We want a robot vacuum that also mops, for people who have hard floors, a few rugs and low furniture. It's a mid-priced product, so every piece has to earn its cost, and we plan on 300,000 a year. It must get under a 90 mm sofa, be no more than 390 mm across (soft bristles not counted) and weigh under 4.5 kg. I want it to sweep a square corner to within 5 mm, and mop to within 5 mm of a wall on one side at least. On rugs the wet cloth has to stay 8 mm clear. It should cross an 8 mm square door strip, drive at 0.25 m/s and never fall down stairs.

Supply is 14.4 V, with all drives together rated at no more than 125 W. Give me 13 kPa of sealed suction, 45 minutes at full suction, 230 ml of dust and 70 ml of water on board. It should notice furniture at a touch of 10 N or less, and survive 100 N on its top and 100 N on its nose. It needs to pass the IEC 60335 household safety rules. Owners must be able to reach the dust, the cloths and tangled hair without tools.

The dock exists already, so fit it as it stands. It has two sprung charging pins at 50 mm centres, 40 mm above the floor, which stand out 10 mm, press with up to 5 N and give 16.8 V at 2 A. A water nozzle sits on the centre line, 66 mm up, and an infrared beacon 53 mm up. Its suction mouth is 41 x 21 mm, under the belly on the centre line, 136 mm ahead of our tail.

## Design

**What the brief turns into**

I plan for 3.9 kg, which is 38 N. With 100 N pressed on top over the axle, each wheel carries (100 + 38)/2 = 69 N. The hard requirements are the 90 mm height and the reach into corners and along walls, because a round body reaches neither.

**Decisions**

1. **The lidar looks out through a slot.** Its head is 9 mm high. On top of an 81 mm body, with a 2 mm roof and 1 mm of play, it would stand at 93 mm. I hang it in the nose instead, with its beam 42.5 mm up, behind a slot in the bumper. The price is that it sees only about 180 degrees, turned a little to the left. A structured-light sensor above its beam sees low objects, and six cliff sensors watch for stairs.

2. **The layout runs from nose to tail.** Caster, battery, roller, dust bin and fan, then water tank between the drives of two mops. The drive wheels stand on the centre line, 236 mm apart, so the robot turns on the spot. The battery bay already stands within 1 mm of the caster's well, so the pack can't go further forward. The mops and water sit behind the axle, so a 5 mm steel counterweight under the nose keeps the caster down.

3. **One mop swings out.** At the mops' axis, 98 mm behind centre, the body is only 146 mm wide from its centre line. A fixed pad that came within 5 mm of the wall would stand out 25 mm and catch when the robot turns. So the right pad rides on a 54.4 mm arm that swings 50 degrees. That brings its edge to 176.1 mm, against 176.5 mm for the body. A second arm would cost another motor and the brief asks for one side.
   - A spring presses the arm out and a gear motor only draws it in, so a wall can push it back.
   - Drawing in takes 0.19 N m for the spring and up to 0.07 for the pad. The motor gives 0.13 x 26/16 = 0.21 N m continuously and about 0.4 at its current limit. It therefore works above its rating for about a second.

4. **The side brush swings too.** With the arm in, the hub is 100 mm from a room's corner. Fixed bristles would need to be 95 mm long, and would run into the roller. With 77 mm tufts and a 30 degree swing, the tips end about 1 mm short of the corner.

5. **The mop motors also lift the pads.** Separate lift motors would add two drives. Instead each pad hangs on a sleeve with a helical ramp of 12 mm lead. In reverse, a wrap spring holds the sleeve and the spindle winds it up by 276 degrees: 12 x 276/360 = 9.2 mm. The carrier then stops 1.2 mm below the water nozzles.
   - A pad presses with about 3 N. At a friction of 0.5 and an effective radius of 46 mm it needs 0.07 N m, and its drive is rated at 0.2.

6. **One gear family serves six gearboxes.** Wheels, mops, roller and side brush share a sintered steel pinion and moulded acetal clusters: 6 pinions, 10 fine clusters and 6 coarse ones in each robot. Wheels and mops run at 3 x 3 x 3 x 26/12 = 58.5:1, the roller at 6.5:1 and the side brush at 28.5:1.

7. **The wheels hang on sprung arms.** They are 70 mm across and can drop 28 mm.
   - Each spring pulls with 12.8 N. With levers of 48 and 58 mm that is 10.6 N at the wheel.
   - On an 8 mm step the axle's lever is 22.3 mm, so half the weight asks for 19 x 0.0223 = 0.42 N m. The drive peaks at 0.5.
   - At 82 rpm the robot does 0.30 m/s.
   - The caster's cheeks are skids, and the roller guard has a ramp that lifts the floating roller deck.

8. **Air goes from roller to bin to fan.** A soft bellows joins the floating deck to the bin. The fan is a bought 65 W unit of 15 kPa, under a step in the bin. The bin's deep part is 28.6 cm² x 9.7 cm = 277 ml, less taper and finger pockets: about 260 ml. Under it, a foam gasket and a rubber flap lead to the dock's mouth.

9. **The bumper moves 3 mm.** Two springs hold it out with 4.2 N and reach 6.4 N at the end. Its wall then meets buffers on the chassis. The middle one is 60 x 2.5 mm, so 100 N gives 0.7 MPa. Two 1.5 mm steel pins bridge the slot. The switches stand outside the guide pegs, so a hit on a flank rocks the bumper and trips the nearer one.

10. **The battery is eight 18650 cells, 14.4 V and 6.4 Ah.** Full suction takes about 7 A, so it lasts 6.4/7 = 0.91 h. The large pieces round it (chassis, upper housing, bottom cover) are PC-ABS V0.

**How the pieces are made**

- Housings, arms, acetal gears, bin and tank: injection moulded, with draft and walls mostly of 1.8 to 3.1 mm. At this volume the tools pay for themselves.
- Gear cases and arms: PA6-GF30. Bin, roller deck and roller core: ABS. Tank: PP, welded to its lid.
- Tyres and roller vanes: TPE, moulded over their cores.
- Shafts: turned from ground 5 mm stainless rod, then flats milled.
- Charging contacts and counterweight: stamped and plated.
- Flaps, gaskets and pads: die cut. Bellows: compression moulded EPDM.
- Bought: motors, fan, pump, lidar, sensors, battery, filter, bronze bushes, pins, magnets and screws.

**Leads and hoses**

- The main board has 16 plugs. Fan, roller motor and mop motors have one each; small motors and sensors share theirs by region. Leads to the moving arms pass close to their pivots or have a slack bow.
- A switch under the lid cuts the drives and converters off the pack.
- Silicone tube, 2 x 3 mm, runs from valve to tank to pump to one nozzle per pad. An overflow leads down through the floor.

**Assembly and service**

1. Build the wheel, roller, mop and brush modules.
2. Fit floor sensors, caster, bumper springs and switches, then wheels, roller deck and mops to the chassis.
3. Add fan, exhaust, tank, pump and contacts, and push on the tubes.
4. Fit lidar tray, optics and main board, and plug in the leads.
5. Close the housing and top cover, then hang the bumper and screw on its strip.
6. From below, fit the brush arm, counterweight, battery and bottom cover.
7. Add roller, guard, brush and pads, click in the bin and lay on the lid.

The owner lifts off the lid, bin, pads, roller guard and roller by hand. Side brush and battery need a screwdriver.

**Check against the brief**

| Target | Verdict |
|---|---|
| 90 mm high, 390 mm across | Height met: 81 mm. Width met with the arms in: about 368 mm, from the side brush's hub to the left pad; missed with the pad swung out, about 397 mm on one diagonal. Stopping the pad 5 mm from the wall would still leave 394 mm, so I ask the buyer: may it stand out this far while it mops along a wall? |
| 4.5 kg | Met on the estimate of 3.9 kg; to be weighed |
| Corner and wall within 5 mm | Met on paper: about 1 and 0.4 mm |
| Cloth 8 mm clear | 9.2 mm on a hard floor; to be tested on soft rugs, where the wheels sink in |
| 8 mm door strip | Missed: the side brush's hub is only 4.2 + 2 = 6.2 mm up when it gets there, and strikes the strip. Torque suffices, but the robot tips back as its wheels climb, and grip is unproven and to be tested |
| 0.25 m/s | Met: 0.30 m/s |
| Stairs | To be tested |
| 14.4 V, 125 W | Met by the drives' ratings, about 119 W together; with losses and electronics the pack gives up to 9.3 A, or 134 W |
| 13 kPa | Fan gives 15 kPa; to be tested with all seals |
| 45 minutes | 55 by calculation; to be tested |
| 230 ml dust, 70 ml water | Met: about 260 and 80 ml, of which some 75 can be pumped |
| 10 N touch | 6.4 N from the springs; friction to be tested |
| 100 N on top and nose | To be tested |
| IEC 60335 | To be tested |
| Dust, cloths and hair without tools | Met for bin, pads and roller; missed for hair round the side brush, which has a screw, and round the caster, which is clipped in from inside. The brush must snap onto its spindle, and the caster and its wheel must pull out from below by hand; the pull has to be tested, so that none drops off in use |
| Dock | Positions met: contacts at 50 mm centres and 40 mm up, valve 66 and receiver 53 mm up, duct of 41 x 21 mm at 176 - 40 = 136 mm from the tail; docking to be tested |
| Cost | Not costed; prices of pieces and tools at 300,000 a year must be worked out before release |

**Weak spots**

- A square step above 13 mm meets the bumper's strip. The side brush's hub runs 4.2 mm above the floor. With its arm in, the caster's skids meet a step first, but have raised the nose by only about 2 mm when the hub gets there. With the arm out the hub meets it first, so the arm must be drawn in before a door strip. The hub's height I can't accept: it must rise by at least 8 - 4.2 = 3.8 mm to pass over the strip. Its gear case rises with it, and the room for that under the bumper has to be worked out.
- With a full tank I estimate the centre of mass 9.4 mm ahead of the axle and 42 mm up. With the pads raised the robot tips back at atan(9.4/42) = 12.6 degrees, so it must accelerate gently. That doesn't help on the 8 mm strip: its edge carries the wheels 22.3 mm ahead of the axle, so ahead of the centre of mass, and in a slow climb the robot tips back until its wet pads touch down. This I can't accept either: more weight in the nose or a skid under the tail has to be worked out.
- The bin's two detents stay slightly bent to press it on its seals, and ABS creeps.
- A hit on the bumper's flank has little travel left after the switch trips.

The model below still has the low hub, the screwed side brush and the clipped caster. All three hold up its release, and so do the tipping on the strip, the costing and the buyer's answer on the width.

design.py (build123d, millimetres) builds the pieces and their assembly, and ends with product, the parts list, where each made piece names the folder of its shop programs. Its other words: bodies: what moves as one, the first standing still; joins: how the copies of a body hold; joints: a tree, each at 0 in the pose drawn; flexible: thin and springy; stops: copies that meet at the end of a range; couples: gears, screws, belts and cables; rolls: how it runs on the floor; springs: their two ends; cables: drawn only; order: each copy with the way it comes from, and how far; show: about six seconds of the product at work; set: formed after fitting; along: threaded on before the wire is fixed; slings: cloth or cord fast to two bodies; bends: pressed aside as the other moves; limbs: a latch, tab or flap that bends as part of its piece; yearly: how many are made in a year; spec: the ratings, loads, sizes and flows of such a product; drives: what moves each axis. Part 1 of 4:

FILE: design.py
"""Slim vacuuming and mopping robot. Nose toward -y, its left side toward +x, the floor at z = 0."""

from math import acos, atan2, ceil, cos, degrees, dist, pi, radians, sin, tan

from build123d import *


# Mouldings and screws
THICK, WALL, THIN, SKIN = 3.1, 2.5, 2.2, 1.8
DRAFT, DEEP_DRAFT, LEAD_IN = 1, 0.6, 0.3
PILOT, CLEAR, BOSS = 2.3, 3.2, 6  # for 2.9 thread-forming screws
SMALL_PILOT, SMALL_CLEAR, SMALL_BOSS = 1.7, 2.5, 5  # for 2.2 thread-forming screws
M25_CLEAR = 2.7
PRESS = 0.08  # of steel and bronze in a moulding; each such piece is also knurled or shut in

# Top cover
HEIGHT, RADIUS, FRONT_RADIUS = 81, 176, 154.5
FLOOR = 22  # underside of the chassis, and foot of the rear wall
FLOOR_TOP, CEILING = FLOOR + WALL, HEIGHT - THICK
STEP_IN, STEP_OUT = (154, -11), (176, 3.5)  # the slanted step behind each end of the bumper
HOUSING_Z, HOUSING_TOP, LEDGE_RADIUS = 73.9, 76.1, 165
LID_HALF, LID_FRONT, LID_REAR, LID_CORNER, LID_Z, LID_GAP, SCOOP = 117, -44, 71, 24, 78.5, 0.4, 9.5
PANEL_AT, PANEL_ARM, PANEL_WIDTH, PANEL_THICK, MIC_RADIUS = (0, -102.5), 38, 10, 1.2, 31
KEY_D, KEY_FOAM = 12, 4  # the touch key under the panel's hub
MAIN_SWITCH_AT, MAIN_SWITCH, MAIN_SWITCH_THROW = (26, -23), (13, 6, 6), 4  # under the lid
VENT_D, VENT_PITCH, VENT_ROWS, VENT_COLUMNS, VENT_START = 2, 4, 9, 13, (28, 32)
MAGNETS = [(x, y) for x in (-106, 106) for y in (-18, 45)]
COVER_POSTS = [(56, 157), (-56, 157), (137, 91), (-157, 52), (103, -76), (-79, -61), (-62, -120)]
POST_TOP, COVER_BOSS_Z = 63, 65

# Bumper; angles count from the nose toward the robot's left
BUMPER_AT, BUMPER_R, BUMPER_FOOT, BUMPER_TOP, STROKE = (0, -1.5), 175.4, 20, 80.3, 3
FLANGE_R, FLANGE_Z, FLANGE_TOP, END_GAP = 158, 76.3, 78.4, 7
SLOT_ANGLES, SLOT_Z, SLOT_CORNER, FLANGE_CORNER = (-35.5, 66), (35.6, 56.6), 1.5, 5
WINDOW_HALF, WINDOW_TOP, FRAME_HALF, FRAME_TOP, FRAME_THICK = 66, 70.5, 71, 75.5, 1.1
EDGE_ANGLES, EDGE_Z = (-41, -32), (24, 31)
SLOT_PIN_ANGLE, SLOT_PIN_R, SLOT_PIN_Z, NUB_R, NUB_H = 25, 172.4, 29, 1.9, 2
STRIP_R, STRIP_Z, STRIP_PLATE = 176.5, 13.3, 18  # a square step higher than the strip meets the bumper
SILL_SCREW_ANGLES, END_SCREW_ANGLE, STRIP_SCREW_R = (-29, -14, 14, 29, 58), 80, 169.6
END_SCREW_R, END_BOSS_TOP = 171, 28
PEGS, PEG_D, PEG_PLAY = [(-62, -141), (62, -141)], 5, 0.5
BUFFERS, BRUSH_GATE = [(-22.5, -17), (-10, 10), (17, 22.5)], (-57.5, -40.5)  # where the wall meets the chassis, and where the brush arm passes the strip
BUMP_SWITCHES, SWITCH_PAD_X, SWITCH_PAD_Y = [(side * 74, -137) for side in (1, -1)], (78, 85), -145.4  # outside the pegs, so that a rocking bumper trips one
PAD_Y, BUMPER_SPRING_X, BUMPER_SPRING_Z, BUMPER_SPRING_SEAT = -165.5, 27, 30, -146
PRESSED_AT = (0, BUMPER_AT[1] + STROKE + 1)  # what lies behind the bumper keeps 1 mm from its stroke

# Sensors behind the slot
TRAY_Z, TRAY_TOP, TRAY_R, CARRIER_Z = 33.3, 35.3, 163.5, 67
TRAY_WALL = [(-98, -135), (-47, -135), (-26, -104), (87, -104), (122, -70), (155.2, -70)]
TRAY_SCREWS = [(-45, -118), (-72, -109), (60, -115), (112, -104)]
CARRIER_SCREWS = [(-48.6, -132), (-27.5, -107), (50, -106.5)]
LIDAR_AT, LIDAR_D, LIDAR_HEAD_Z = (0, -125.5), 38, 38
LIDAR_SCREWS = [(13, -131), (-13, -131), (0, -111)]
SENSOR_FRONT = [(23, -170), (43, -156.5), (50, -162), (61, -157.5)]  # half of the faceted window
SENSOR_Z, SENSOR_BACK, LENS_X, LENS_Z, LENS_D = 48, -146, 12, 55.5, 7.5
SENSOR_SCREWS = [(-30, -150.5), (30, -150.5)]
CLIFFS = [(45, -142, 0), (-45, -142, 0), (128, -88, 0), (-141, -73.5, 0), (162, 22, 90), (-162, 22, 90)]
CARPET_AT, SPEAKER_AT = (38, -116), (97, 128)

# Gears, shared by wheels, mops, roller and side brush
FINE, COARSE, SHIFT, BACKLASH = 0.6, 0.8, 0.3, 0.12
PINION_Z, WHEEL_Z, OUTPUT_Z, SWING_Z, BRUSH_Z = 12, 36, 26, 16, 38
FACE, LEVEL, OUTPUT_FACE, FIRST_LEVEL, END_FLOAT = 3, 3.5, 5, 2.3, 0.25
WEB_RECESS, PIN_FLOOR, PIN_LAND = 1.2, 0.6, 3.5
FINE_CD, COARSE_CD = FINE * (PINION_Z + WHEEL_Z) / 2, COARSE * (PINION_Z + OUTPUT_Z) / 2
SWING_CD, BRUSH_CD = COARSE * (SWING_Z + OUTPUT_Z) / 2, COARSE * (PINION_Z + BRUSH_Z) / 2
IDLER_CD = FINE * (WHEEL_Z - 2 * SHIFT)  # both wheels are shifted inward
PINION_AT, MOTOR_SHAFT, MOTOR_FLAT, MOTOR_THREAD = 2, 2, 0.5, 4
CASE_R, ROOM_R, EAR_R, GEAR_PIN = 14, 12.2, 15.3, 2
SHAFT_D, SHAFT_FLAT, JOURNAL_D, JOURNAL_L, SHAFT_CHAMFER = 5, 1.7, 3, 3, 0.3
BUSH_D, BUSH_L, SMALL_BUSH_D, BUSH_BOSS, BUSH_OUT = 8, 6, 6, 12, 5.5
GROOVE_D, GROOVE_W, CLIP_T = 3.2, 0.7, 0.6  # DIN 6799 3.2
MOTOR_PILOT, MOTOR_HOLES, SWING_HOLES = 10, 17, 15

# Drive wheels
TRACK, WHEEL_R, WHEEL_W, HUB_R, TREADS = 236, 35, 20, 29.5, 18
ARM_X = TRACK / 2 + WHEEL_W / 2 + 1
PIVOT_X, PIVOT_Y, PIVOT_Z, PIVOT_D, PIVOT_L, DROP = 121.8, -58, 20, 4, 70, 27
HORN_FOOT, HORN_TIP, HORN_R = (-53, 52), (PIVOT_Y, 68), 2
SPRING_X, SPRING_POST_Y = 143, 30
WELL_IN, WELL_MID, WELL_OUT, WELL_FRONT, WELL_STEP, WELL_REAR, WELL_ROOF = 93, 106, 152.6, -65, -25.5, 38, 57

# Caster
CASTER_AT, CASTER_R, CASTER_W, TRAIL, FORK_Z, FORK_TOP = (0, -125), 12.5, 16, 8, 25.6, 28.1
CASTER_WELL_R, STEM_D, FORK_BOSS_TOP, STEM_BEARING_TOP, SKID_Z = 22, 4, 30.6, 35.5, 4
THRUST_RING = (TRAIL + 0.5, TRAIL + 2, 0.4)  # radii and height

# Counterweight under the nose
WEIGHT_T, WEIGHT_REAR, WEIGHT_CORNER, WEIGHT_NOTCH, WEIGHT_HOLE = 5, -99, 2.5, 7.5, 7
WEIGHT_Z, WEIGHT_SCREWS, WEIGHT_NOSE = FLOOR - WEIGHT_T, [(-41, -124), (82, -110.5)], [(37.5, -154), (14, -159.5)]
WEIGHT_LEFT = [(122, WEIGHT_REAR), (101, -122), (70, -122), (52.5, -130)]
WEIGHT_RIGHT = [(-52.5, -114.5), (-70, -114.5), (-70, WEIGHT_REAR), (-44, WEIGHT_REAR), (-37, -112.5)]

# Roller deck
ROLLER_Y, ROLLER_R, ROLLER_X, CORE_D, CORE_BORE, VANES, VANE_TWIST = -12, 19, (-82.5, 68), 18, 14.4, 3, 45
DECK_X, DECK_Z, DECK_ROOM, DECK_CHAMFER, DRIVE_WALL = (-90, 74.8), 7, 21, 13, 4.5
DECK_HINGE, DECK_LUGS, DROOP, FLOAT = (-50, 28), (-60, 20), 1, 9
DRIVE_PIN_X, DRIVE_PIN_L, ROLLER_TILT, BLOCK_TOP = 66.2, 10, 8, 25
PORT_X, PORT_L, PORT_W, PORT_FLARE, DUCT_Z = -18, 56, 13, 5, (-2.9, 10.6)  # the bin's port is wider by the flare, the way the deck floats
HOOKS_X, GUARD_Z, RAMP_NOSE = (-44, 40), 5, (-45, 10)

# Side brush
BRUSH_AT, BRUSH_R, TUFT_ANGLE, TUFT_ROOT = (-120, -96), 77, 169, 9
BRUSH_ARM, BRUSH_HEADING, BRUSH_SWING, BRUSH_CASE_Z, BRUSH_FLAT = 42, -40, 30, 25.8, 2  # swung out, the tufts reach 250, into a corner
NOSE_R, NOSE_Z, BRUSH_GEAR_Z, THIN_BUSH_L, SHORT_BUSH_L, ARM_TUBE_D, ARM_TUBE_TOP = 18.4, 8.2, 10.4, 2, 3, 8.4, 32.2

# Mops
MOP_X, MOP_Y, PAD_R, PAD_HOLE, PAD_T, MOP_CASE_Z = 66, 98, 65, 35, 5, 50
MOP_PIVOT, MOP_SWING, SWING_HEADING, PEDESTAL_Z = (-98, 54), 50, -53, 29.3
LIFT, SAG, LEAD, LIFT_PIN_Z, SLEEVE_D, SLEEVE_Z, HEX_AF = 9.2, 1.2, 12, 28.5, 14, (9, 34), 10.2
TOWER_Z, GUIDE_D, GUIDE_L, SKIRT_Z, MOP_CLIP_Z, MOP_HUB_L, MOP_KEY_L = 25.5, 18, 6, 40, 48.4, 20.2, 7
HOOK_TAPE, LIFT_SENSOR_Y = (53, 59, 0.8), -12  # radii and thickness of the tape

# Air, water and supply
BIN_X, BIN_STEP_X, BIN_Y, BIN_Z, BIN_STEP_Z, BIN_SLOPE = (-70, 98), 35, (-14, 69), 25, 54, 50.1
BIN_TOP, LATCHES_X, LATCH_W, LATCH_Z = 76.3, (-35, 60), 10, 69
DETENT_X, DETENT_W, DETENT_Z, DETENT_GAP = 14, 18, 65, 2.7  # the well's two catches: their lower edges, and how far they stand off the bin
DETENT_BARB, DETENT_PRELOAD, DETENT_BACK, DETENT_TIP = 0.8, 0.55, 45, DETENT_Z - 3.5
EMPTYING_AT, EMPTYING_DUCT, EMPTYING_HOLE, EMPTYING_SEAL = (0, 40), (41, 21), (34, 15), (3, 3, 0.75)  # seal: width, height and squeeze
EMPTYING_CORNER, FLAP, FLAP_T, INLET_FLAP, INLET_FLAP_T = 8.5, (38, 19.6), 1.5, (62, 25), 0.5
FAN_AT, FAN_R, FAN_Z, FAN_INLET, FAN_EARS = (66, 47), 30, (27, 52.7), 22, (130, 225, 315)
HOOD_TOP, HOOD_SCREWS = 67, [(112, 86), (104.5, 50.6)]
FAN_GUARD_T, FAN_BAR, FAN_BAR_PITCH = 1, (1.4, 4), 5.5  # bar: width and height
GASKET, SILENCER = (32, 4), (35.7, HOOD_TOP - 2 - FLOOR_TOP, 12)
TANK_X, TANK_Y, TANK_Z, TANK_SCREWS = (-40, 22), (96, 152), (25, 54), [(-45, 143), (27, 109)]
TANK_PORTS, PUMP_AT, NOZZLES = [(-25, 112), (0, 126), (12, 142)], (-6, 85), [(42, 130), (-66, 128), (42, 143)]  # the last of each is the overflow
SPIGOT_D, SPIGOT_BORE, TANK_VENT = 2.8, 1.4, (12, 110)  # for silicone tube 2 x 3
CONTACT_X, CONTACT_Y, CONTACT_Z, CONTACT_W, CONTACT_T, VALVE_Z = 25, 163, 32, 10, 0.8, 66
BRACKET_Y, VALVE_D, VALVE_Y, RECEIVER, RECEIVER_Z = (165.2, 168), 10, 172.4, (26, 4, 8), 53
BATTERY_AT, BATTERY, BATTERY_Z, BATTERY_PAD = (12.5, -78), (135, 38, 38), 12, (60, 16, 2)
BATTERY_SOCKET, BATTERY_PLUG = (-57.5, 4), (13, 6, 9)
BOARD_Z, BOARD_T, BUTTON_BOARD_Z = 59, 1.6, 72.4
BOARD_OUTLINE, BOARD_CORNER = [(-70, -100), (80, -100), (80, -54), (18, -54), (18, -18), (-70, -18)], 2
BOARD_SCREWS = [(-46, -88), (58, -94), (58, -61), (-50, -60), (12, -61)]
PLUGS = {  # the mouth of each socket on the main board, and the heading that it faces; None faces up
    "battery": (-70, -90, 180), "brush": (-70, -73.5, 180), "right wheel": (-70, -46, 180), "mop arm": (-70, -28.5, 180), "front": (-43, -100, 270), "dock": (80, -94, 0),
    "left wheel": (80, -81.1, 0), "fan": (80, -64, 0), "roller": (18, -34, 0), "rear": (43, -59, None), "lidar": (-8, -94, None), "obstacles": (3, -94, None), "buttons": (24, -73, None),
    "right mop": (-50.5, -36.5, None), "left mop": (50, -68.5, None), "switch": (11, -23, None)}
RADIO_AT, ANTENNA_AT, ANTENNA = (-23, -91.6), (38, -138), (30, 8, 0.4)
BUTTON_PLUG = (13.2, -78.3, 25)
BELLY_Z, BELLY_R, BELLY_SEAT = 9.5, 164, 14.5
BELLY_SCREWS = [(-63.5, -68), (95, -95), (-34, -108), (75, -126), (-80, -51.5), (50, -51.5), (159.5, 3), (-159.5, 3), (31, 28), (-31, 28)]
TAIL_Z, TAIL_SCREWS = 19.6, [(0, 162), (146, 66), (-162, 40)]  # the bottom cover's raised part over the mops
PROCESSOR_AT, SINK = (-21, -38), (44, 26, 10.5)


# ---------------------------------------------------------------- sketches and features


def polar(r, angle, centre=(0, 0)):
    return (centre[0] + r * cos(radians(angle)), centre[1] + r * sin(radians(angle)))


def on_bumper(r, angle):
    return polar(r, angle - 90, BUMPER_AT)


def heading(a, b):
    return degrees(atan2(b[1] - a[1], b[0] - a[0]))


def turned(point, angle, centre):
    return polar(dist(centre, point), heading(centre, point) + angle, centre)


def lean(height, draft=DRAFT):
    return abs(height) * tan(radians(draft))


def disc(r, at=(0, 0)):
    with BuildSketch() as sketch:
        with Locations(at):
            Circle(r)
    return sketch.sketch


def polygon(points, r=0):
    """Corners are rounded by r, or by a point's third number."""
    with BuildSketch() as sketch:
        corners = [p[:2] for p in points]
        clockwise = sum(a[0] * b[1] - a[1] * b[0] for a, b in zip(corners, corners[1:] + corners[:1])) < 0
        Polygon(*(corners[::-1] if clockwise else corners), align=None)
        for p in points:
            if radius := p[2] if len(p) > 2 else r:
                fillet(sketch.vertices().sort_by_distance((*p[:2], 0))[0], radius)
    return sketch.sketch


def rect(x0, x1, y0, y1, r=0):
    return polygon([(x0, y0), (x1, y0), (x1, y1), (x0, y1)], r)


def patch(at, w, h, r=0):
    return rect(at[0] - w / 2, at[0] + w / 2, at[1] - h / 2, at[1] + h / 2, r)


def hull(*circles):
    """The outline of a belt laid round circles (centre, radius)."""
    reach = lambda c, a: c[0][0] * cos(radians(a)) + c[0][1] * sin(radians(a)) + c[1]
    outer = [max(circles, key=lambda c: reach(c, a)) for a in range(360)]
    ring = [c for c, before in zip(outer, outer[-1:] + outer) if c != before]
    normals = [heading(a[0], b[0]) - degrees(acos((a[1] - b[1]) / dist(a[0], b[0]))) for a, b in zip(ring, ring[1:] + ring[:1])]
    with BuildSketch() as sketch:
        with BuildLine():
            for (centre, r), after, start, end in zip(ring, ring[1:] + ring[:1], normals[-1:] + normals, normals):
                CenterArc(centre, r, start, (end - start) % 360)
                Line(polar(r, end, centre), polar(after[1], end, after[0]))
        make_face()
    return sketch.sketch


def bar(a, b, width):
    """A rib's square-ended outline from a to b."""
    across = heading(a, b) + 90
    return polygon([polar(side * width / 2, across, end) for side, end in ((1, a), (-1, a), (-1, b), (1, b))])


def wedge(angles, r0, r1=260, centre=BUMPER_AT):
    """Part of a ring, between two angles from the nose."""
    a, b = (angle - 90 for angle in angles)
    with BuildSketch() as sketch:
        with BuildLine():
            inner, outer = CenterArc(centre, r0, a, b - a), CenterArc(centre, r1, a, b - a)
            Line(inner @ 0, outer @ 0)
            Line(inner @ 1, outer @ 1)
        make_face()
    return sketch.sketch


def d_section(d, flat):
    """A round with one flat, toward +x."""
    return disc(d / 2) & rect(-d, flat, -d, d)


def hexagon(across_flats):
    return polygon([polar(across_flats / 2 / cos(pi / 6), a) for a in range(0, 360, 60)])


def toothed(module, teeth, shift):
    """A 20 degree involute gear with a tooth on +x."""
    pitch, pressure = module * teeth / 2, radians(20)
    base, tip, root = pitch * cos(pressure), pitch + module * (1 + shift), pitch - module * (1.25 - shift)
    involute = lambda a: tan(a) - a
    thick = module * (pi / 2 + 2 * shift * tan(pressure)) - BACKLASH / 2
    half = lambda r: degrees(thick / 2 / pitch + involute(pressure) - involute(acos(min(base / r, 1))))
    step, radii = 360 / teeth, (root, (root + tip) / 2, tip)
    edges = []
    for k in range(teeth):
        rise, fall = ([polar(r, k * step + side * half(r)) for r in radii] for side in (-1, 1))
        edges += [Edge.make_three_point_arc(*rise), Edge.make_line(rise[2], fall[2]), Edge.make_three_point_arc(*fall[::-1]), Edge.make_line(fall[0], polar(root, (k + 1) * step - half(root)))]
    return Face(Wire(edges))


def prisms(outlines, z0, z1, draft=0, plane=Plane.XY):
    """Each outline at its full size on z0, narrowing by the draft toward z1."""
    way = plane.z_dir * (z1 - z0)
    faces = [plane.offset(z0) * face for outline in (outlines if isinstance(outlines, list) else [outlines]) for face in outline.faces()]
    faces = [face if face.normal_at().dot(way) > 0 else -face for face in faces]
    return [Solid.extrude_taper(face, way, draft) if draft else Solid.extrude(face, way) for face in faces]


def pad(outlines, z0, z1, draft=0, plane=Plane.XY):
    add(prisms(outlines, z0, z1, draft, plane))


def pocket(outlines, z0, z1, draft=0, plane=Plane.XY):
    add(prisms(outlines, z0, z1, draft, plane), mode=Mode.SUBTRACT)


def trim(outline, z0, z1, draft=0, plane=Plane.XY):
    add(prisms(outline, z0, z1, draft, plane), mode=Mode.INTERSECT)


def posts(points, d, z0, z1, draft=DRAFT):
    """Round posts from z0, d across at their tip z1."""
    pad([disc(d / 2 + lean(z1 - z0, draft), p) for p in points], z0, z1, draft)


def bores(points, d, z0, z1, draft=0, plane=Plane.XY):
    pocket([disc(d / 2, p) for p in points], z0, z1, draft, plane)


def seats(points, d, z0, z1):
    """Bores with a lead-in at their mouth z0."""
    r, lead = d / 2, LEAD_IN if z1 > z0 else -LEAD_IN
    add([spun([(0, z0), (r + LEAD_IN, z0), (r, z0 + lead), (r, z1), (0, z1)], p) for p in points], mode=Mode.SUBTRACT)


def bosses(points, z0, z1, d=BOSS, pilot=PILOT, sunk=0.5):
    """Screw bosses on a wall at z0, cored a little into it."""
    posts(points, d, z0, z1)
    seats(points, pilot, z1, z0 + (sunk if z1 < z0 else -sunk))


def tall_bosses(points, z0, z1):
    """Screw bosses on a floor whose underside is z0, cored from below to just short of their pilot holes."""
    posts(points, BOSS + 0.4, z0, z1)
    seats(points, PILOT, z1, z1 - 9.5)
    bores(points, 3.8, z0, z1 - 11, DRAFT)


def spun(profile, at=(0, 0), r=0):
    """A profile of (radius, z) revolved about the upright through a point."""
    return Solid.revolve(Plane((*at, 0), (1, 0, 0), (0, -1, 0)) * polygon(profile, r).face(), 360, Axis((*at, 0), (0, 0, 1)))


ALONG_X, ALONG_Y = Plane.YZ, Plane.XZ  # sketches of (y, z) extruded along +x, and of (x, z) extruded along -y


# ---------------------------------------------------------------- gear trains


class Train:
    """A spur train in its case. The output is at the origin, the motor on the outside of the wall z = 0, the lid above.
    stages, from the output back to the motor: (cluster, distance, heading, level). ears: (axis, heading, distance if not the usual).
    nose: the output is the side brush's large, thin gear, which lies in a low nose outside the tub."""

    def __init__(self, stages, motor_heading, ears, hand=1, nose=False):
        side = lambda angle: angle if hand > 0 else 180 - angle
        self.gears, at = [], (0, 0)
        for cluster, distance, angle, level in stages:
            at = polar(distance, side(angle), at)
            self.gears.append((cluster, at, FIRST_LEVEL + level * LEVEL))
        self.motor = polar(FINE_CD, side(motor_heading), at)
        self.motor_turn = side(motor_heading) + 90
        self.motor_screws = [polar(k * MOTOR_HOLES / 2, self.motor_turn, self.motor) for k in (1, -1)]
        self.pins = [at for _, at, _ in self.gears]
        self.axes = [(0, 0), *self.pins, self.motor]
        self.ears = [polar(reach[0] if reach else EAR_R, side(angle), self.axes[k]) for k, angle, *reach in ears]
        self.output_z = self.gears[0][2] + LEVEL
        self.rim = self.output_z + OUTPUT_FACE + 2 * END_FLOAT
        self.top = self.rim + SKIN
        self.pin_l = 2 * ceil((self.top - PIN_FLOOR - 0.1) / 2)  # 2 or more in case and lid
        self.tub = self.axes[1:] if nose else self.axes
        self.output = ("Brush gear", BRUSH_Z, BRUSH_GEAR_Z) if nose else ("Output gear", OUTPUT_Z, self.output_z)

    def outline(self, r):
        return hull(*[(p, r) for p in self.tub])


FOUR_STAGES = lambda a, b, c: [("Coarse cluster", COARSE_CD, a, 2), ("Fine cluster", FINE_CD, b, 1), ("Fine cluster", FINE_CD, c, 0)]
WHEEL_TRAINS = {hand: Train(FOUR_STAGES(214, 187, 157), 128, [(0, -10), (4, 27, 27), (3, 238)], hand) for hand in (1, -1)}  # 58.5 : 1
MOP_TRAIN = Train(FOUR_STAGES(-60, -35, 25), 95, [(0, 110), (3, -25), (2, -125)])  # 58.5 : 1
BRUSH_TRAIN = Train([("Coarse cluster", BRUSH_CD, -54, 1), ("Fine cluster", FINE_CD, -15, 0)], -120, [(0, 125, 19.7), (0, 15, 19.7), (1, -140), (3, -25)], nose=True)  # 28.5 : 1
ROLLER_TRAIN = Train([("Coarse cluster", COARSE_CD, 88, 0), ("Fine cluster", IDLER_CD, 168, 0)], 92, [(0, 190, 19), (1, -15), (3, 35)])  # 6.5 : 1, the fine cluster idles

BRUSH_PIVOT = polar(BRUSH_ARM, BRUSH_HEADING, BRUSH_AT)
MOP_ARM = dist((-MOP_X, MOP_Y), MOP_PIVOT)
SWING_MOTOR_AT = polar(SWING_CD, SWING_HEADING, MOP_PIVOT)
SWING_SCREWS = [polar(k * SWING_HOLES / 2, SWING_HEADING + 90, SWING_MOTOR_AT) for k in (1, -1)]
BRUSH_SWING_SCREWS = [polar(k * SWING_HOLES / 2, 20, BRUSH_PIVOT) for k in (1, -1)]
MOP_FEET = [(6, 19), (48, 8), (8, -41)]

WHEEL_FRAMES = {hand: Plane((hand * ARM_X, 0, WHEEL_R), (0, hand, 0), (hand, 0, 0)) for hand in (1, -1)}
MOP_FRAMES = {1: Plane((MOP_X, MOP_Y, MOP_CASE_Z), (0, 1, 0), (0, 0, 1)), -1: Plane((-MOP_X, MOP_Y, MOP_CASE_Z), (MOP_PIVOT[0] + MOP_X, MOP_PIVOT[1] - MOP_Y, 0), (0, 0, 1))}
BRUSH_FRAME = Plane((*BRUSH_AT, BRUSH_CASE_Z), (*polar(1, BRUSH_HEADING), 0), (0, 0, -1))
ROLLER_FRAME = Plane((DECK_X[1], ROLLER_Y, ROLLER_R), (0, 1, 0), (1, 0, 0))
DECK_SLOPE = ROLLER_Y + ROLLER_R + 2 * DECK_ROOM - DECK_CHAMFER + 2 * 2**0.5  # y + z on the deck's rear chamfer
PORT = Plane((PORT_X, 3.5, DECK_SLOPE - 3.5), (1, 0, 0), (0, 1, 1))


def plan(frame, point):
    return tuple(frame.from_local_coords((*point, 0)))[:2]


def own(frame, point):
    return tuple(frame.to_local_coords(Vector(*point, 0)))[:2]


def arc_slot(centre, start, sweep, width):
    with BuildSketch() as sketch:
        with BuildLine(mode=Mode.PRIVATE):
            path = CenterArc(centre, dist(centre, start), heading(centre, start), sweep)
        SlotArc(path, width)
    return sketch.sketch


def gear_seats(train):
    """Pin posts and motor seat on the wall of a gear case."""
    for _, at, z in train.gears:
        top, r = z + WEB_RECESS - END_FLOAT, (GEAR_PIN + 0.05) / 2
        posts([at], 4.4, SKIN, top)
        seats([at], 2 * r, top, PIN_FLOOR)
        if top > PIN_FLOOR + 2 * PIN_LAND:  # a deep seat has draft above its land
            add(spun([(0, top), (r + 0.08, top), (r, PIN_FLOOR + PIN_LAND), (0, PIN_FLOOR + PIN_LAND)], at), mode=Mode.SUBTRACT)
    seats([train.motor], MOTOR_PILOT + 0.2, 0, SKIN)
    bores(train.motor_screws, M25_CLEAR, 0, SKIN)


def gear_case(train, clip_z=None):
    """Features of the gear cases of wheels, mops and roller: tub, ears, seats and the boss of the output's bush, on which its gear bears, or its clip."""
    pad(train.outline(CASE_R), 0, train.rim, DRAFT)
    posts(train.ears, SMALL_BOSS, 0, train.rim)
    pocket(train.outline(ROOM_R), train.rim, SKIN, DRAFT)
    gear_seats(train)
    seats(train.ears, SMALL_PILOT, train.rim, train.rim - 5.5)
    bores(train.ears, 2.8, 0, train.rim - 7, DRAFT)
    shoulder = train.gears[0][2] - 0.3
    mouth = 0 if shoulder > BUSH_L else -BUSH_OUT
    posts([(0, 0)], BUSH_BOSS, SKIN, shoulder)
    posts([(0, 0)], 7.4, shoulder, (clip_z or train.output_z) - END_FLOAT)
    if mouth:
        posts([(0, 0)], BUSH_BOSS, 0, mouth)
    seats([(0, 0)], BUSH_D - PRESS, mouth, mouth + BUSH_L)
    bores([(0, 0)], SHAFT_D + 0.8, mouth, train.output_z, DEEP_DRAFT)


def gear_lid(train, journal=True):
    """Features of every gear lid: plate, ears, pin posts, and the seat of the bush on the output's journal."""
    pad([train.outline(CASE_R - lean(train.rim)), *[disc(SMALL_BOSS / 2, p) for p in train.ears]], train.rim, train.top)
    floor = PIN_FLOOR + train.pin_l + 0.1
    posts(train.pins, 4.4, train.top, floor + PIN_FLOOR)
    for cluster, at, z in train.gears:
        tip = z + FACE + (LEVEL if cluster == "Fine cluster" else OUTPUT_FACE + 0.5) + END_FLOAT
        posts([at], 4.4, train.rim, tip)
        seats([at], GEAR_PIN + 0.05, tip, floor)
    bores(train.ears, SMALL_CLEAR, train.rim, train.top)
    if journal:
        thrust = train.rim - END_FLOAT
        posts([(0, 0)], 9, train.rim, thrust)
        posts([(0, 0)], 10, train.top, train.top + 2.4)
        seats([(0, 0)], SMALL_BUSH_D - PRESS, thrust, thrust + JOURNAL_L + 0.2)


def lost_motion(d, flat, angle):
    """The bore of an arm on a flatted shaft, which drives it one way and lets it lag by the angle."""
    return d_section(d, flat) + Rot(0, 0, angle) * d_section(d, flat)


def pinion_bore():
    return d_section(MOTOR_SHAFT + 0.04, MOTOR_FLAT + 0.02)


def make_pinion():
    """Keyed by the motor shaft's flat, and kept on it by retaining compound."""
    with BuildPart() as part:
        pad(toothed(FINE, PINION_Z, SHIFT), 0, LEVEL)
        pocket(pinion_bore(), 0, LEVEL)
    return part.part


def cluster(module, width):
    with BuildPart() as part:
        pad(toothed(FINE, WHEEL_Z, -SHIFT), 0, FACE)
        pad(toothed(module, PINION_Z, SHIFT), FACE, FACE + width)
        add(spun([(0, 0), (8.4, 0), (8.3, WEB_RECESS), (0, WEB_RECESS)]), mode=Mode.SUBTRACT)  # evens the web, and takes the pin's post
        seats([(0, 0)], GEAR_PIN + 0.2, WEB_RECESS, FACE + width)
    return part.part


def make_fine_cluster():
    return cluster(FINE, LEVEL)


def make_coarse_cluster():
    return cluster(COARSE, OUTPUT_FACE + 0.5)


def make_output_gear():
    with BuildPart() as part:
        pad(toothed(COARSE, OUTPUT_Z, -SHIFT), 0, OUTPUT_FACE)
        pocket(d_section(SHAFT_D - PRESS, SHAFT_FLAT), 0, OUTPUT_FACE)
        add([spun([(4.8, z), (7.4, z), (7.3, web), (4.9, web)]) for z, web in ((0, 1.3), (OUTPUT_FACE, OUTPUT_FACE - 1.3))], mode=Mode.SUBTRACT)
    return part.part


def make_brush_gear():
    with BuildPart() as part:
        pad(toothed(COARSE, BRUSH_Z, -SHIFT), 0, FACE)
        pocket(d_section(SHAFT_D - PRESS, SHAFT_FLAT), 0, FACE)
        add([spun([(5, z), (12, z), (11.9, web), (5.1, web)]) for z, web in ((0, 0.6), (FACE, FACE - 0.6))], mode=Mode.SUBTRACT)
    return part.part


SWING_FACE = 4


def swing_pinion_bore():
    return d_section(4.04, 1.52)


def make_swing_pinion():
    """Keyed by the gear motor's flat, and kept on it by retaining compound."""
    with BuildPart() as part:
        pad(toothed(COARSE, SWING_Z, SHIFT), 0, SWING_FACE)
        pocket(swing_pinion_bore(), 0, SWING_FACE)
    return part.part


class Shaft:
    """A length of ground 5 mm rod from z = 0. flats: (from, to, distance from the axis); groove, upper_groove: where an E-clip's groove starts;
    journal: the length of the neck at its upper end; knurled: the length of the gear's seat there."""

    def __init__(self, length, flats, journal=0, groove=None, upper_groove=None, cross_hole=None, tapped=0, knurled=0):
        self.length, self.flats, self.journal, self.groove, self.upper_groove = length, flats, journal, groove, upper_groove
        self.cross_hole, self.tapped, self.knurled = cross_hole, tapped, knurled

    def solid(self):
        r, c, end = SHAFT_D / 2, SHAFT_CHAMFER, self.length
        neck = JOURNAL_D / 2 - 0.02
        top = [(r, end - self.journal - c), (r - c, end - self.journal), (neck, end - self.journal), (neck, end - c), (neck - c, end)] if self.journal else [(r, end - c), (r - c, end)]
        grooves = [p for z in (self.groove, self.upper_groove) if z for p in ((r, z), (GROOVE_D / 2, z), (GROOVE_D / 2, z + GROOVE_W), (r, z + GROOVE_W))]
        with BuildPart() as part:
            add(spun([(0, 0), (r - c, 0), (r, c), *grooves, *top, (0, end)]))
            for z0, z1, flat in self.flats:
                pocket(rect(flat, SHAFT_D, -r, r), z0, z1)
            if self.cross_hole:
                bores([(0, self.cross_hole)], GEAR_PIN, -SHAFT_D, SHAFT_D, plane=ALONG_X)
            if self.tapped:
                bores([(0, 0)], 2.5, 0, self.tapped)
                bores([(0, 0)], 2.05, 0, self.tapped + 1.5)
        return part.part


def output_shaft(train, start, flat, **features):
    """From start, outside the motor's wall, through the output gear into the lid."""
    end = train.rim - 2 * END_FLOAT + JOURNAL_L - start
    return Shaft(end, [*([(0, flat, SHAFT_FLAT)] if flat else []), (train.output_z - start, end, SHAFT_FLAT)], journal=JOURNAL_L, **features)


AXLE_START, SPINDLE_START, STUB_START, PIVOT_START, PIVOT_END = -18, LIFT_PIN_Z - 2.3 - MOP_CASE_Z, DRIVE_PIN_X - 2.7 - DECK_X[1], 23, MOP_CASE_Z + MOP_HUB_L + 2
BRUSH_END, BRUSH_SOCKET = BRUSH_TRAIN.top + 3.2, 2.9
MOP_KEEPER_Z = MOP_TRAIN.output_z - 1.4  # underside of the E-clip in the mop's case, which keeps the spindle in when a pad is pulled off
WHEEL_AXLE = output_shaft(WHEEL_TRAINS[1], AXLE_START, -AXLE_START - 0.3, groove=1.5, knurled=OUTPUT_FACE)
MOP_SPINDLE = output_shaft(MOP_TRAIN, SPINDLE_START, 0, groove=MOP_CLIP_Z - MOP_CASE_Z - SPINDLE_START, upper_groove=MOP_KEEPER_Z + CLIP_T - GROOVE_W - SPINDLE_START, cross_hole=2.3)
ROLLER_STUB = output_shaft(ROLLER_TRAIN, STUB_START, 0, cross_hole=2.7, knurled=OUTPUT_FACE)
BRUSH_SPINDLE_L, MOP_PIVOT_L = BRUSH_END - NOSE_Z - 0.1, PIVOT_END - PIVOT_START
BRUSH_SPINDLE = Shaft(BRUSH_SPINDLE_L, [(0, BRUSH_SOCKET, BRUSH_FLAT), (BRUSH_END - BRUSH_GEAR_Z - FACE, BRUSH_SPINDLE_L, SHAFT_FLAT)], journal=BRUSH_GEAR_Z - NOSE_Z - 0.1, tapped=4, knurled=FACE)
MOP_PIVOT_SHAFT = Shaft(MOP_PIVOT_L, [(0, PIVOT_END - MOP_CASE_Z - MOP_HUB_L + MOP_KEY_L + 0.5, SHAFT_FLAT), (MOP_PIVOT_L - OUTPUT_FACE, MOP_PIVOT_L, SHAFT_FLAT)], groove=1.2, knurled=OUTPUT_FACE)


class ArmSpring:
    """A torsion spring round an arm's pivot, which presses the arm outward. It stands on z; its lower leg bears on the arm's peg, its upper one on
    a post of the chassis, each (place, diameter). wound: degrees that it is wound up while the arm is in."""

    def __init__(self, wire, mean, coils, wound, pivot, z, peg, post):
        self.wire, self.r, self.wound, self.pivot, self.z, self.peg, self.post = wire, mean / 2, wound, pivot, z, peg, post
        slant = lambda at, d: degrees(acos((self.r + (wire + d) / 2) / dist(pivot, at)))
        self.start = heading(pivot, peg[0]) + slant(*peg)
        self.sweep = round(360 * coils + (heading(pivot, post[0]) - slant(*post) - self.start) % 360)
        self.legs = [round(dist(pivot, at) * sin(radians(slant(at, d))) + 3) for at, d in (peg, post)]
        self.pitch = wire + 0.05
        self.height = self.pitch * self.sweep / 360 + wire
        self.roots = [(self.r, 0, wire / 2), (*polar(self.r, self.sweep), self.height - wire / 2)]
        self.ways = [(0, -1, 0), (*polar(1, self.sweep + 90), 0)]
        self.tips = [Vector(root) + Vector(way) * leg for root, way, leg in zip(self.roots, self.ways, self.legs)]

    def solid(self):
        inside, outside = self.r - self.wire / 2, self.r + self.wire / 2
        with BuildPart() as part:
            add(spun([(inside, 0), (outside, 0), (outside, self.height), (inside, self.height)]))
            for root, way, leg in zip(self.roots, self.ways, self.legs):
                pad(disc(self.wire / 2 - 0.01), 0, leg, plane=Plane(root, z_dir=way))
        return part.part


# Mop arm: 0.19 N m in, 0.13 out, against 0.07 of the pad's drag. Brush arm: 0.08 N m in, 0.05 out.
MOP_ARM_SPRING = ArmSpring(1.2, 12.6, 6, 150, MOP_PIVOT, MOP_CASE_Z + 12, (polar(14.5, 145, MOP_PIVOT), 4), ((-116, 36.5), 5))
BRUSH_ARM_SPRING = ArmSpring(0.9, 10.4, 3, 80, BRUSH_PIVOT, BRUSH_CASE_Z - BRUSH_TRAIN.rim, (polar(11, 150, BRUSH_PIVOT), 2.6), (polar(11, 330, BRUSH_PIVOT), 4))


def make_wheel_axle():
    return WHEEL_AXLE.solid()


def make_mop_spindle():
    return MOP_SPINDLE.solid()


def make_roller_stub():
    return ROLLER_STUB.solid()


def make_brush_spindle():
    return BRUSH_SPINDLE.solid()


def make_mop_pivot():
    return MOP_PIVOT_SHAFT.solid()


# ---------------------------------------------------------------- top cover, lid and panel


def step_y(x):
    return STEP_IN[1] + (x - STEP_IN[0]) * (STEP_OUT[1] - STEP_IN[1]) / (STEP_OUT[0] - STEP_IN[0])


def ahead_of_steps(gap):
    """All that lies ahead of the two slanted steps, moved forward by gap."""
    half = [(130, step_y(130) - gap), (200, step_y(200) - gap), (200, -250)]
    return polygon(half + [(-x, y) for x, y in half[::-1]])


def cover_outline(inset):
    """Round at the rear, cut back at the front for the bumper's flange."""
    with BuildSketch() as sketch:
        add(disc(RADIUS - inset) - ahead_of_steps(-1.2 * inset) + disc(FRONT_RADIUS + 0.6 - inset))
        fillet([v for v in sketch.vertices() if abs(v.X) > 165 and -1 < v.Y < 8 and abs(v.Y) > 0.01], 6 - inset)
        fillet([v for v in sketch.vertices() if 140 < abs(v.X) < 160 and -20 < v.Y < -5], 9 + inset)
    return sketch.sketch


def lid_outline(grow=0, scoop=0):
    return rect(-LID_HALF - grow, LID_HALF + grow, LID_FRONT - grow, LID_REAR + grow + scoop, LID_CORNER + grow)


def lid_recess(z0, z1, grow):
    """The lid's seat, whose rear edge slopes up as a finger scoop."""
    return Solid.make_loft([(Pos(0, 0, z0) * lid_outline(grow)).wire(), (Pos(0, 0, z1) * lid_outline(grow + 0.05, SCOOP)).wire()], ruled=True)


def panel_outline(grow=0):
    half, points = PANEL_WIDTH / 2 + grow, []
    for a in (90, 210, 330):
        tip = polar(PANEL_ARM + grow, a, PANEL_AT)
        points += [(*polar(half, a - 90, tip), 4 + grow), (*polar(half, a + 90, tip), 4 + grow), (*polar(half / sin(pi / 3), a + 60, PANEL_AT), 11 - grow)]
    return polygon(points)


MICS = [polar(MIC_RADIUS, a, PANEL_AT) for a in (90, 210, 330)]
BUTTON_SCREWS = [polar(17, a, PANEL_AT) for a in (30, 150, 270)]
BUTTON_OUTLINE = [polar(r, a + turn, PANEL_AT) for a in (90, 210, 330) for r, turn in ((38, -11), (38, 11), (22.5, 60))]
COVER_RIBS = [((-130, 100), (130, 100)), ((-95, 130), (95, 130)), ((0, 86), (0, 165)), ((-120, -55), (120, -55)), ((50, -60), (50, -135)), ((-48, -60), (-48, -135))]
VENTS = [(VENT_START[0] + VENT_PITCH * i, VENT_START[1] + VENT_PITCH * k) for i in range(VENT_COLUMNS) for k in range(VENT_ROWS)]


def bin_form(inset, top):
    """The stepped tub with a sloping front that the well and the bin share, inset from the well's outside."""
    slope, floor, step = BIN_SLOPE + inset * 2**0.5, BIN_Z + inset, BIN_STEP_Z + inset
    with BuildPart() as part:
        pad(bin_outline(inset), HEIGHT, floor, DEEP_DRAFT)
        pocket(polygon([(slope - 90, 90), (slope - 10, 10), (-60, 10)]), -120, 120, plane=ALONG_X)
        pocket(polygon([(BIN_STEP_X - inset, step), (120, step), (120, 10), (BIN_STEP_X - inset - lean(step - 10), 10)]), -100, 100, plane=ALONG_Y)
        if top < HEIGHT:
            pocket(rect(-120, 120, -100, 100), top, HEIGHT)
    return part.part


def vent_holes():
    return prisms([disc(VENT_D / 2, p) for p in VENTS], 153, 200, plane=ALONG_X)


def rear_openings():
    """Windows for the charging contacts and the dock receiver, and the way to the refill valve."""
    contacts = [patch((side * CONTACT_X, CONTACT_Z + 8), CONTACT_W + 2, 12, 2) for side in (1, -1)]
    return prisms([*contacts, patch((0, RECEIVER_Z), RECEIVER[0] - 1, RECEIVER[2] - 1, 2), disc(VALVE_D / 2 + 1, (0, VALVE_Z))], -168, -200, plane=ALONG_Y)


def latch_walls(places=LATCHES_X):
    """Each latch of the bin's cover: its x, the outside of the bin's wall, and the way out."""
    return [(x, y - out * BIN_INSET, out) for x in places for y, out in zip(BIN_Y, (-1, 1))]


def at_latches(half, inner, outer, places=LATCHES_X):
    return [rect(x - half, x + half, y + out * inner, y + out * outer) for x, y, out in latch_walls(places)]


def at_detents(grow, inner, outer):
    return at_latches(DETENT_W / 2 + grow, inner, outer, [DETENT_X])


def bin_outline(inset=0):
    return rect(BIN_X[0] + inset, BIN_X[1] - inset, BIN_Y[0] + inset, BIN_Y[1] - inset, 12 - inset)


def make_top_cover():
    seat = LID_Z - THIN
    with BuildPart() as part:
        pad(cover_outline(0), FLOOR, HEIGHT, DEEP_DRAFT)
        fillet(part.faces().sort_by(Axis.Z)[-1].edges(), 0.6)
        pocket(cover_outline(WALL), FLOOR, CEILING, DEEP_DRAFT)
        pocket(rect(-166, 166, -200, 10), FLOOR, HOUSING_TOP, DEEP_DRAFT)  # the front wall stands on the upper housing
        add(lid_recess(seat, CEILING, LID_GAP + THIN))
        add(lid_recess(LID_Z, HEIGHT, LID_GAP), mode=Mode.SUBTRACT)
        pocket([bin_outline(2), *at_latches(LATCH_W / 2 + 4.4, 0, 3.3), *at_detents(0.8, 0, DETENT_GAP + DETENT_BARB + 0.2), patch(MAIN_SWITCH_AT, 22, 12, 3)], seat, LID_Z)
        posts(MAGNETS, 9.5, seat, seat - 1.4)
        seats(MAGNETS, 6.1, LID_Z, LID_Z - 2)
        pocket(panel_outline(0.3), HEIGHT, HEIGHT - PANEL_THICK)
        bores([PANEL_AT], KEY_D, CEILING, HEIGHT)
        bores(MICS, 2.5, CEILING, HEIGHT)
        bosses(BUTTON_SCREWS, CEILING, BUTTON_BOARD_Z + BOARD_T, SMALL_BOSS - 0.5, SMALL_PILOT, sunk=1.5)
        bosses(COVER_POSTS, CEILING, COVER_BOSS_Z)
        pad([bar(a, b, 1.4) for a, b in COVER_RIBS], CEILING, HOUSING_TOP)
        add(vent_holes() + rear_openings(), mode=Mode.SUBTRACT)
    return part.part


def make_upper_housing():
    """The deck under the top cover, with the bin's well; its front rim lies under the bumper's flange."""
    with BuildPart() as part:
        pad((disc(RADIUS - WALL - 0.9) & rect(-200, 200, 11, 200)) + (disc(LEDGE_RADIUS) & rect(-200, 200, -200, 12)), HOUSING_Z, HOUSING_TOP)
        add(bin_form(0, HOUSING_TOP))
        posts(COVER_POSTS, 10.4, HOUSING_Z, POST_TOP)
        pad(at_latches(LATCH_W / 2 + 3.2, 1, 5.3), HOUSING_Z, LATCH_Z - 5.8, DRAFT)
        pad(at_detents(2.8, 1, DETENT_GAP + 2.2), HOUSING_Z, DETENT_Z, DRAFT)  # catches of the bin's detents, open below
        add(bin_form(2, HEIGHT), mode=Mode.SUBTRACT)
        pocket(at_latches(LATCH_W / 2 + 1.2, -1, 3.3), HOUSING_TOP, LATCH_Z - 3.8, DRAFT)
        pocket(at_detents(0.8, -1, DETENT_GAP + lean(HOUSING_TOP - DETENT_Z)), HOUSING_TOP, DETENT_TIP - 1, DRAFT)
        pocket(patch(MAIN_SWITCH_AT, MAIN_SWITCH[0] + 0.2, MAIN_SWITCH[1] + 0.2), HOUSING_Z, HOUSING_TOP)
        bores(COVER_POSTS, 7.2, HOUSING_TOP, COVER_BOSS_Z, DRAFT)
        bores(COVER_POSTS, CLEAR, POST_TOP, COVER_BOSS_Z)
        pocket([disc(5.2, p) for p in MAGNETS] + [polygon([polar(dist(PANEL_AT, p) + 1.5, heading(PANEL_AT, p), PANEL_AT) for p in BUTTON_OUTLINE], 2)], HOUSING_Z, HOUSING_TOP)
        # Ports of the well: from the roller, to the fan, and down to the dock
        add(suction_port(), mode=Mode.SUBTRACT)
        bores([FAN_AT], FAN_INLET + 11, BIN_STEP_Z, BIN_STEP_Z + 2)
        pocket(emptying_outline(EMPTYING_SEAL[0] + 0.4), BIN_Z, BIN_Z + 2)
    return part.part


def port_outline(grow=0, flare=PORT_FLARE):
    return rect(-PORT_L / 2 - grow, PORT_L / 2 + grow, -PORT_W / 2 - grow - flare, PORT_W / 2 + grow, 3 + grow)


def emptying_outline(grow=0, at=EMPTYING_AT):
    return patch(at, EMPTYING_DUCT[0] + 2 * grow, EMPTYING_DUCT[1] + 2 * grow, EMPTYING_CORNER + grow)


def suction_port():
    return prisms(port_outline(1.55), 7.5, 10.5, plane=PORT)[0]


def make_bin_lid():
    with BuildPart() as part:
        pad(lid_outline(), LID_Z, HEIGHT - 0.1)
        fillet(part.faces().sort_by(Axis.Z)[-1].edges(), 0.4)
        bores(MAGNETS, 6.1, LID_Z, LID_Z + 1)
    return part.part


def make_button_panel():
    with BuildPart() as part:
        pad(panel_outline(), HEIGHT - PANEL_THICK, HEIGHT)
        bores(MICS, 1.6, HEIGHT - PANEL_THICK, HEIGHT)
    return part.part


# ---------------------------------------------------------------- bumper

END_SCREWS = [on_bumper(END_SCREW_R, side * END_SCREW_ANGLE) for side in (1, -1)]
SILL_SCREWS = [on_bumper(STRIP_SCREW_R, a) for a in SILL_SCREW_ANGLES]
SLOT_PINS = [on_bumper(SLOT_PIN_R, side * SLOT_PIN_ANGLE) for side in (1, -1)]


def bumper_r(z):
    return BUMPER_R - lean(z - BUMPER_FOOT, DEEP_DRAFT)


def bumper_layer(outside, inside):
    """A layer of the bumper's wall, between two depths under its face."""
    return spun([(bumper_r(z) - depth, z) for depth, z in ((outside, BUMPER_FOOT), (outside, HEIGHT), (inside, HEIGHT), (inside, BUMPER_FOOT))], BUMPER_AT)


def frame_outline(grow=0):
    half, top = FRAME_HALF + grow, FRAME_TOP + grow
    return polygon([(-half, SLOT_Z[1] - 5), (half, SLOT_Z[1] - 5), (half, top, 5), (-half, top, 5)])


def window_outline():
    half = [(WINDOW_HALF + 4, 45), (WINDOW_HALF + 4, SLOT_Z[1]), (WINDOW_HALF, SLOT_Z[1], 3), (WINDOW_HALF, WINDOW_TOP, 2.5)]
    return polygon(half + [(-p[0], *p[1:]) for p in half[::-1]])


def lidar_slot():
    """The long slot, the central window and the rebate of its frame. A nub stays standing round the foot of each pin."""
    with BuildPart() as slot:
        pad(wedge(SLOT_ANGLES, 169.2), *SLOT_Z)
        fillet([edge for edge in slot.edges().filter_by(GeomType.LINE) if edge.length > SLOT_Z[1]], SLOT_CORNER)
        pocket([hull((p, NUB_R), ((p[0], p[1] + 8), NUB_R + 0.05)) for p in SLOT_PINS], SLOT_Z[0], SLOT_Z[0] + NUB_H)
    with BuildPart() as part:
        add(bumper_layer(-60, FRAME_THICK + 0.05))
        trim(frame_outline(0.25), 100, 260, plane=ALONG_Y)
        add(prisms(window_outline(), 100, 260, plane=ALONG_Y)[0] & bumper_layer(-60, 5.8))
        add(slot.part)
    return part.part

def edge_window(inset=0):
    x0, x1 = (on_bumper(BUMPER_R, a)[0] for a in EDGE_ANGLES)
    return prisms(rect(x0 + inset, x1 - inset, -220, -100) - disc(171.5, BUMPER_AT), EDGE_Z[0] + inset, EDGE_Z[1] - inset)[0]


def slot_pin_grooves():
    return prisms([hull((p, 0.95), ((p[0], p[1] + 8), 1.1)) for p in SLOT_PINS], BUMPER_FOOT, SLOT_PIN_Z + 32, 0.25)


def bumper_outline():
    """Ends at the steps, with round corners to the flange."""
    with BuildSketch() as sketch:
        add(ahead_of_steps(END_GAP) - disc(FLANGE_R - 0.8, BUMPER_AT))
        fillet([v for v in sketch.vertices() if abs(v.X) < FLANGE_R and v.Y > -50], FLANGE_CORNER)
    return sketch.sketch


def make_bumper():
    top = bumper_r(BUMPER_TOP)
    profile = [(BUMPER_R - THIN, BUMPER_FOOT), (BUMPER_R, BUMPER_FOOT), (top, BUMPER_TOP - 0.4), (top - 0.4, BUMPER_TOP), (top - 1.7, BUMPER_TOP, 0.5), (top - 2.6, FLANGE_TOP),
               (FLANGE_R + 2.2, FLANGE_TOP), (FLANGE_R, FLANGE_TOP - 1), (FLANGE_R, FLANGE_Z), (bumper_r(FLANGE_Z) - THIN, FLANGE_Z)]
    with BuildPart() as part:
        add(spun(profile, BUMPER_AT))
        trim(bumper_outline(), BUMPER_FOOT, HEIGHT, DEEP_DRAFT)
        posts(SLOT_PINS, 3.8, FLANGE_Z, SLOT_PIN_Z, DEEP_DRAFT)
        posts(END_SCREWS, SMALL_BOSS, END_BOSS_TOP, BUMPER_FOOT)
        bores(END_SCREWS, SMALL_PILOT, BUMPER_FOOT, END_BOSS_TOP - 1.5)
        add([lidar_slot(), edge_window(), *slot_pin_grooves()], mode=Mode.SUBTRACT)
    return part.part


def make_window_frame():
    with BuildPart() as part:
        add(bumper_layer(0, FRAME_THICK))
        trim(frame_outline() - window_outline() - rect(-100, 100, 0, SLOT_Z[1]), 100, 200, plane=ALONG_Y)
    return part.part


def make_bumper_strip():
    with BuildPart() as part:
        add(spun([(STRIP_R - 2.2, STRIP_Z), (STRIP_R - 0.6, STRIP_Z), (STRIP_R - 0.1, STRIP_Z + 0.5), (STRIP_R, BUMPER_FOOT - 1), (BUMPER_R + 0.1, BUMPER_FOOT), (172, BUMPER_FOOT), (172, STRIP_PLATE), (STRIP_R - 2.4, STRIP_PLATE)], BUMPER_AT))
        trim(ahead_of_steps(END_GAP), STRIP_Z, BUMPER_FOOT, DRAFT)
        # Shelf for the screws, and two tongues whose pegs run in the chassis
        pocket(wedge(BRUSH_GATE, 170), STRIP_PLATE, STRIP_Z, -DRAFT)
        pad([wedge((-32, 61), 164, 173), wedge((BRUSH_GATE[0] - 3, -31), 169.5, 173), *[disc(2.9, p) for p in END_SCREWS]], STRIP_PLATE, BUMPER_FOOT)
        tongues = [hull((p, 8), ((p[0], -154), 12)) & disc(172.5, BUMPER_AT) for p in PEGS]
        pad(tongues, STRIP_PLATE - 1, BUMPER_FOOT)
        posts(PEGS, 9, BUMPER_FOOT, FLOOR - 0.3)
        r, tip = PEG_D / 2, FLOOR_TOP + 0.8
        add([spun([(0, FLOOR - 0.3), (r, FLOOR - 0.3), (r - 0.05, tip - 0.6), (r - 0.65, tip), (0, tip)], p) for p in PEGS])
        bores(PEGS, 2.6, STRIP_PLATE - 1, FLOOR - 1, DRAFT)
        bores(SILL_SCREWS + END_SCREWS, SMALL_CLEAR, STRIP_PLATE, BUMPER_FOOT)
    return part.part


def make_slot_sill():
    """The black ledge in the slot; its screws clamp the bumper's lower band on the strip."""
    with BuildPart() as part:
        ledge = wedge(SLOT_ANGLES, 171, 174.4) + wedge((-32, 62), 166.5, 172) + wedge((-31, 62), 163, 172) + wedge((-27, 62), 160.5, 172)
        pad(ledge & rect(-99.5, 157.2, -200, -75.4), SLOT_Z[0], SLOT_Z[0] + 1.6)
        posts(SILL_SCREWS, SMALL_BOSS - 0.4, SLOT_Z[0], BUMPER_FOOT)
        bores(SILL_SCREWS, SMALL_PILOT + 0.06, BUMPER_FOOT, BUMPER_FOOT + 6, DEEP_DRAFT)
        pad(rect(-BUMPER_SPRING_X - 4, BUMPER_SPRING_X + 4, PAD_Y - 1.7, PAD_Y + 0.1), SLOT_Z[0], FLOOR_TOP + 1, DRAFT)  # bears on the springs
        pad([rect(*[side * x for x in SWITCH_PAD_X], SWITCH_PAD_Y - 2.6, SWITCH_PAD_Y) for side in (1, -1)], SLOT_Z[0], FLOOR_TOP + 1, DRAFT)  # press the switches
        pocket([hull((p, NUB_R + 0.3), ((p[0], p[1] - 8), NUB_R + 0.4)) for p in SLOT_PINS], *SLOT_Z)
    return part.part


def make_slot_tray():
    """Black floor and rear wall of the lidar's room; it also carries the brush arm's gear motor."""
    reach = polygon([*[(x, y + 1) for x, y in TRAY_WALL], (200, -69), (200, -200), (-98, -200)])
    with BuildPart() as part:
        shelf = hull((BRUSH_PIVOT, 11.5), ((-72, -109), 5), ((-45, -113), 5), ((-45, -136), 2)) - disc(7, COVER_POSTS[-1])
        pad((reach & disc(TRAY_R, PRESSED_AT)) + (reach & wedge((60, 68), 155, 171.4, PRESSED_AT)) + shelf, TRAY_Z, TRAY_TOP)
        for a, b in zip(TRAY_WALL, TRAY_WALL[1:]):
            pad(bar(a, b, 2), TRAY_TOP, CARRIER_Z, DEEP_DRAFT)
        posts(TRAY_WALL[1:-1], 1.8, TRAY_TOP, CARRIER_Z, DEEP_DRAFT)
        posts(CARRIER_SCREWS, BOSS, TRAY_Z, CARRIER_Z, DEEP_DRAFT)
        seats(CARRIER_SCREWS, PILOT, CARRIER_Z, CARRIER_Z - 9)
        bores(CARRIER_SCREWS, 3.4, TRAY_Z, CARRIER_Z - 10.5, DEEP_DRAFT)
        bores(TRAY_SCREWS, CLEAR, TRAY_Z, TRAY_TOP)
        bores(BRUSH_SWING_SCREWS, M25_CLEAR, TRAY_Z, TRAY_TOP)
        bores([BRUSH_PIVOT], 7.2, TRAY_Z, TRAY_TOP)
        bores([CASTER_AT], 11, TRAY_Z, TRAY_TOP)
    return part.part


def sensor_outline(inset=0):
    half = [(x - inset * share, y + inset * 1.1) for (x, y), share in zip(SENSOR_FRONT, (0.3, 0, -0.2, 1))]
    half.append((half[-1][0], SENSOR_BACK - inset))
    return polygon(half + [(-x, y) for x, y in half[::-1]])


def lens_holes():
    return prisms([disc(LENS_D / 2, (side * LENS_X, LENS_Z)) for side in (1, -1)], 167.5, 200, plane=ALONG_Y)


def make_sensor_window():
    """Faceted cover of the obstacle sensor, in a grade that passes infrared."""
    with BuildPart() as part:
        pad(sensor_outline(), CARRIER_Z, SENSOR_Z, DRAFT)
        pocket(sensor_outline(1.3), CARRIER_Z, SENSOR_Z + 1.4, DRAFT)
        add(lens_holes(), mode=Mode.SUBTRACT)
    return part.part


def make_sensor_carrier():
    """Roof of the lidar's room: lidar and obstacle sensor hang under it."""
    with BuildPart() as part:
        pad(sensor_outline() + polygon([(-61, -150), (61, -150), (61, -102.5, 4), (-32, -102.5, 4), (-56, -128, 4), (-61, -128)]), CARRIER_Z, CARRIER_Z + 2)
        bores(CARRIER_SCREWS, CLEAR, CARRIER_Z, CARRIER_Z + 2)
        bores(LIDAR_SCREWS + SENSOR_SCREWS, M25_CLEAR, CARRIER_Z, CARRIER_Z + 2)
        bores([(0, -152), (-10, -116)], 7, CARRIER_Z, CARRIER_Z + 2)  # for their leads
    return part.part


# ---------------------------------------------------------------- chassis and bottom cover


def handed(hand, points):
    return [(hand * p[0], *p[1:]) for p in points]


def well_outline(hand, grow=0):
    return polygon(handed(hand, [(WELL_IN - grow, WELL_FRONT - grow, 2 + grow), (WELL_OUT + grow, WELL_FRONT - grow, 2 + grow), (WELL_OUT + grow, WELL_REAR + grow, 4 + grow),
                                 (WELL_MID - grow, WELL_REAR + grow, 2 + grow), (WELL_MID - grow, WELL_STEP + grow, 3.5 - grow), (WELL_IN - grow, WELL_STEP + grow, 2 + grow)]))


def horn_stop():
    """Where the rear edge of the wheel arm's horn meets the well's roof at full drop."""
    foot, tip = (turned(p, -DROP, (PIVOT_Y, PIVOT_Z)) for p in (HORN_FOOT, HORN_TIP))
    slant = radians(90 - heading(foot, tip))
    return foot[0] + (WELL_ROOF + THIN - foot[1]) * tan(slant) + HORN_R / cos(slant)


DROP_SWITCHES = [(hand * 124, -42) for hand in (1, -1)]
SWITCH_HOLES = 6.5
HINGE_SEATS = [DECK_LUGS[0] - 4.8, DECK_LUGS[1] + 4.8]
HINGE_SCREWS = [(x + out, DECK_HINGE[0] + 4.3) for x, out in zip(HINGE_SEATS, (-1.6, 1.6))]
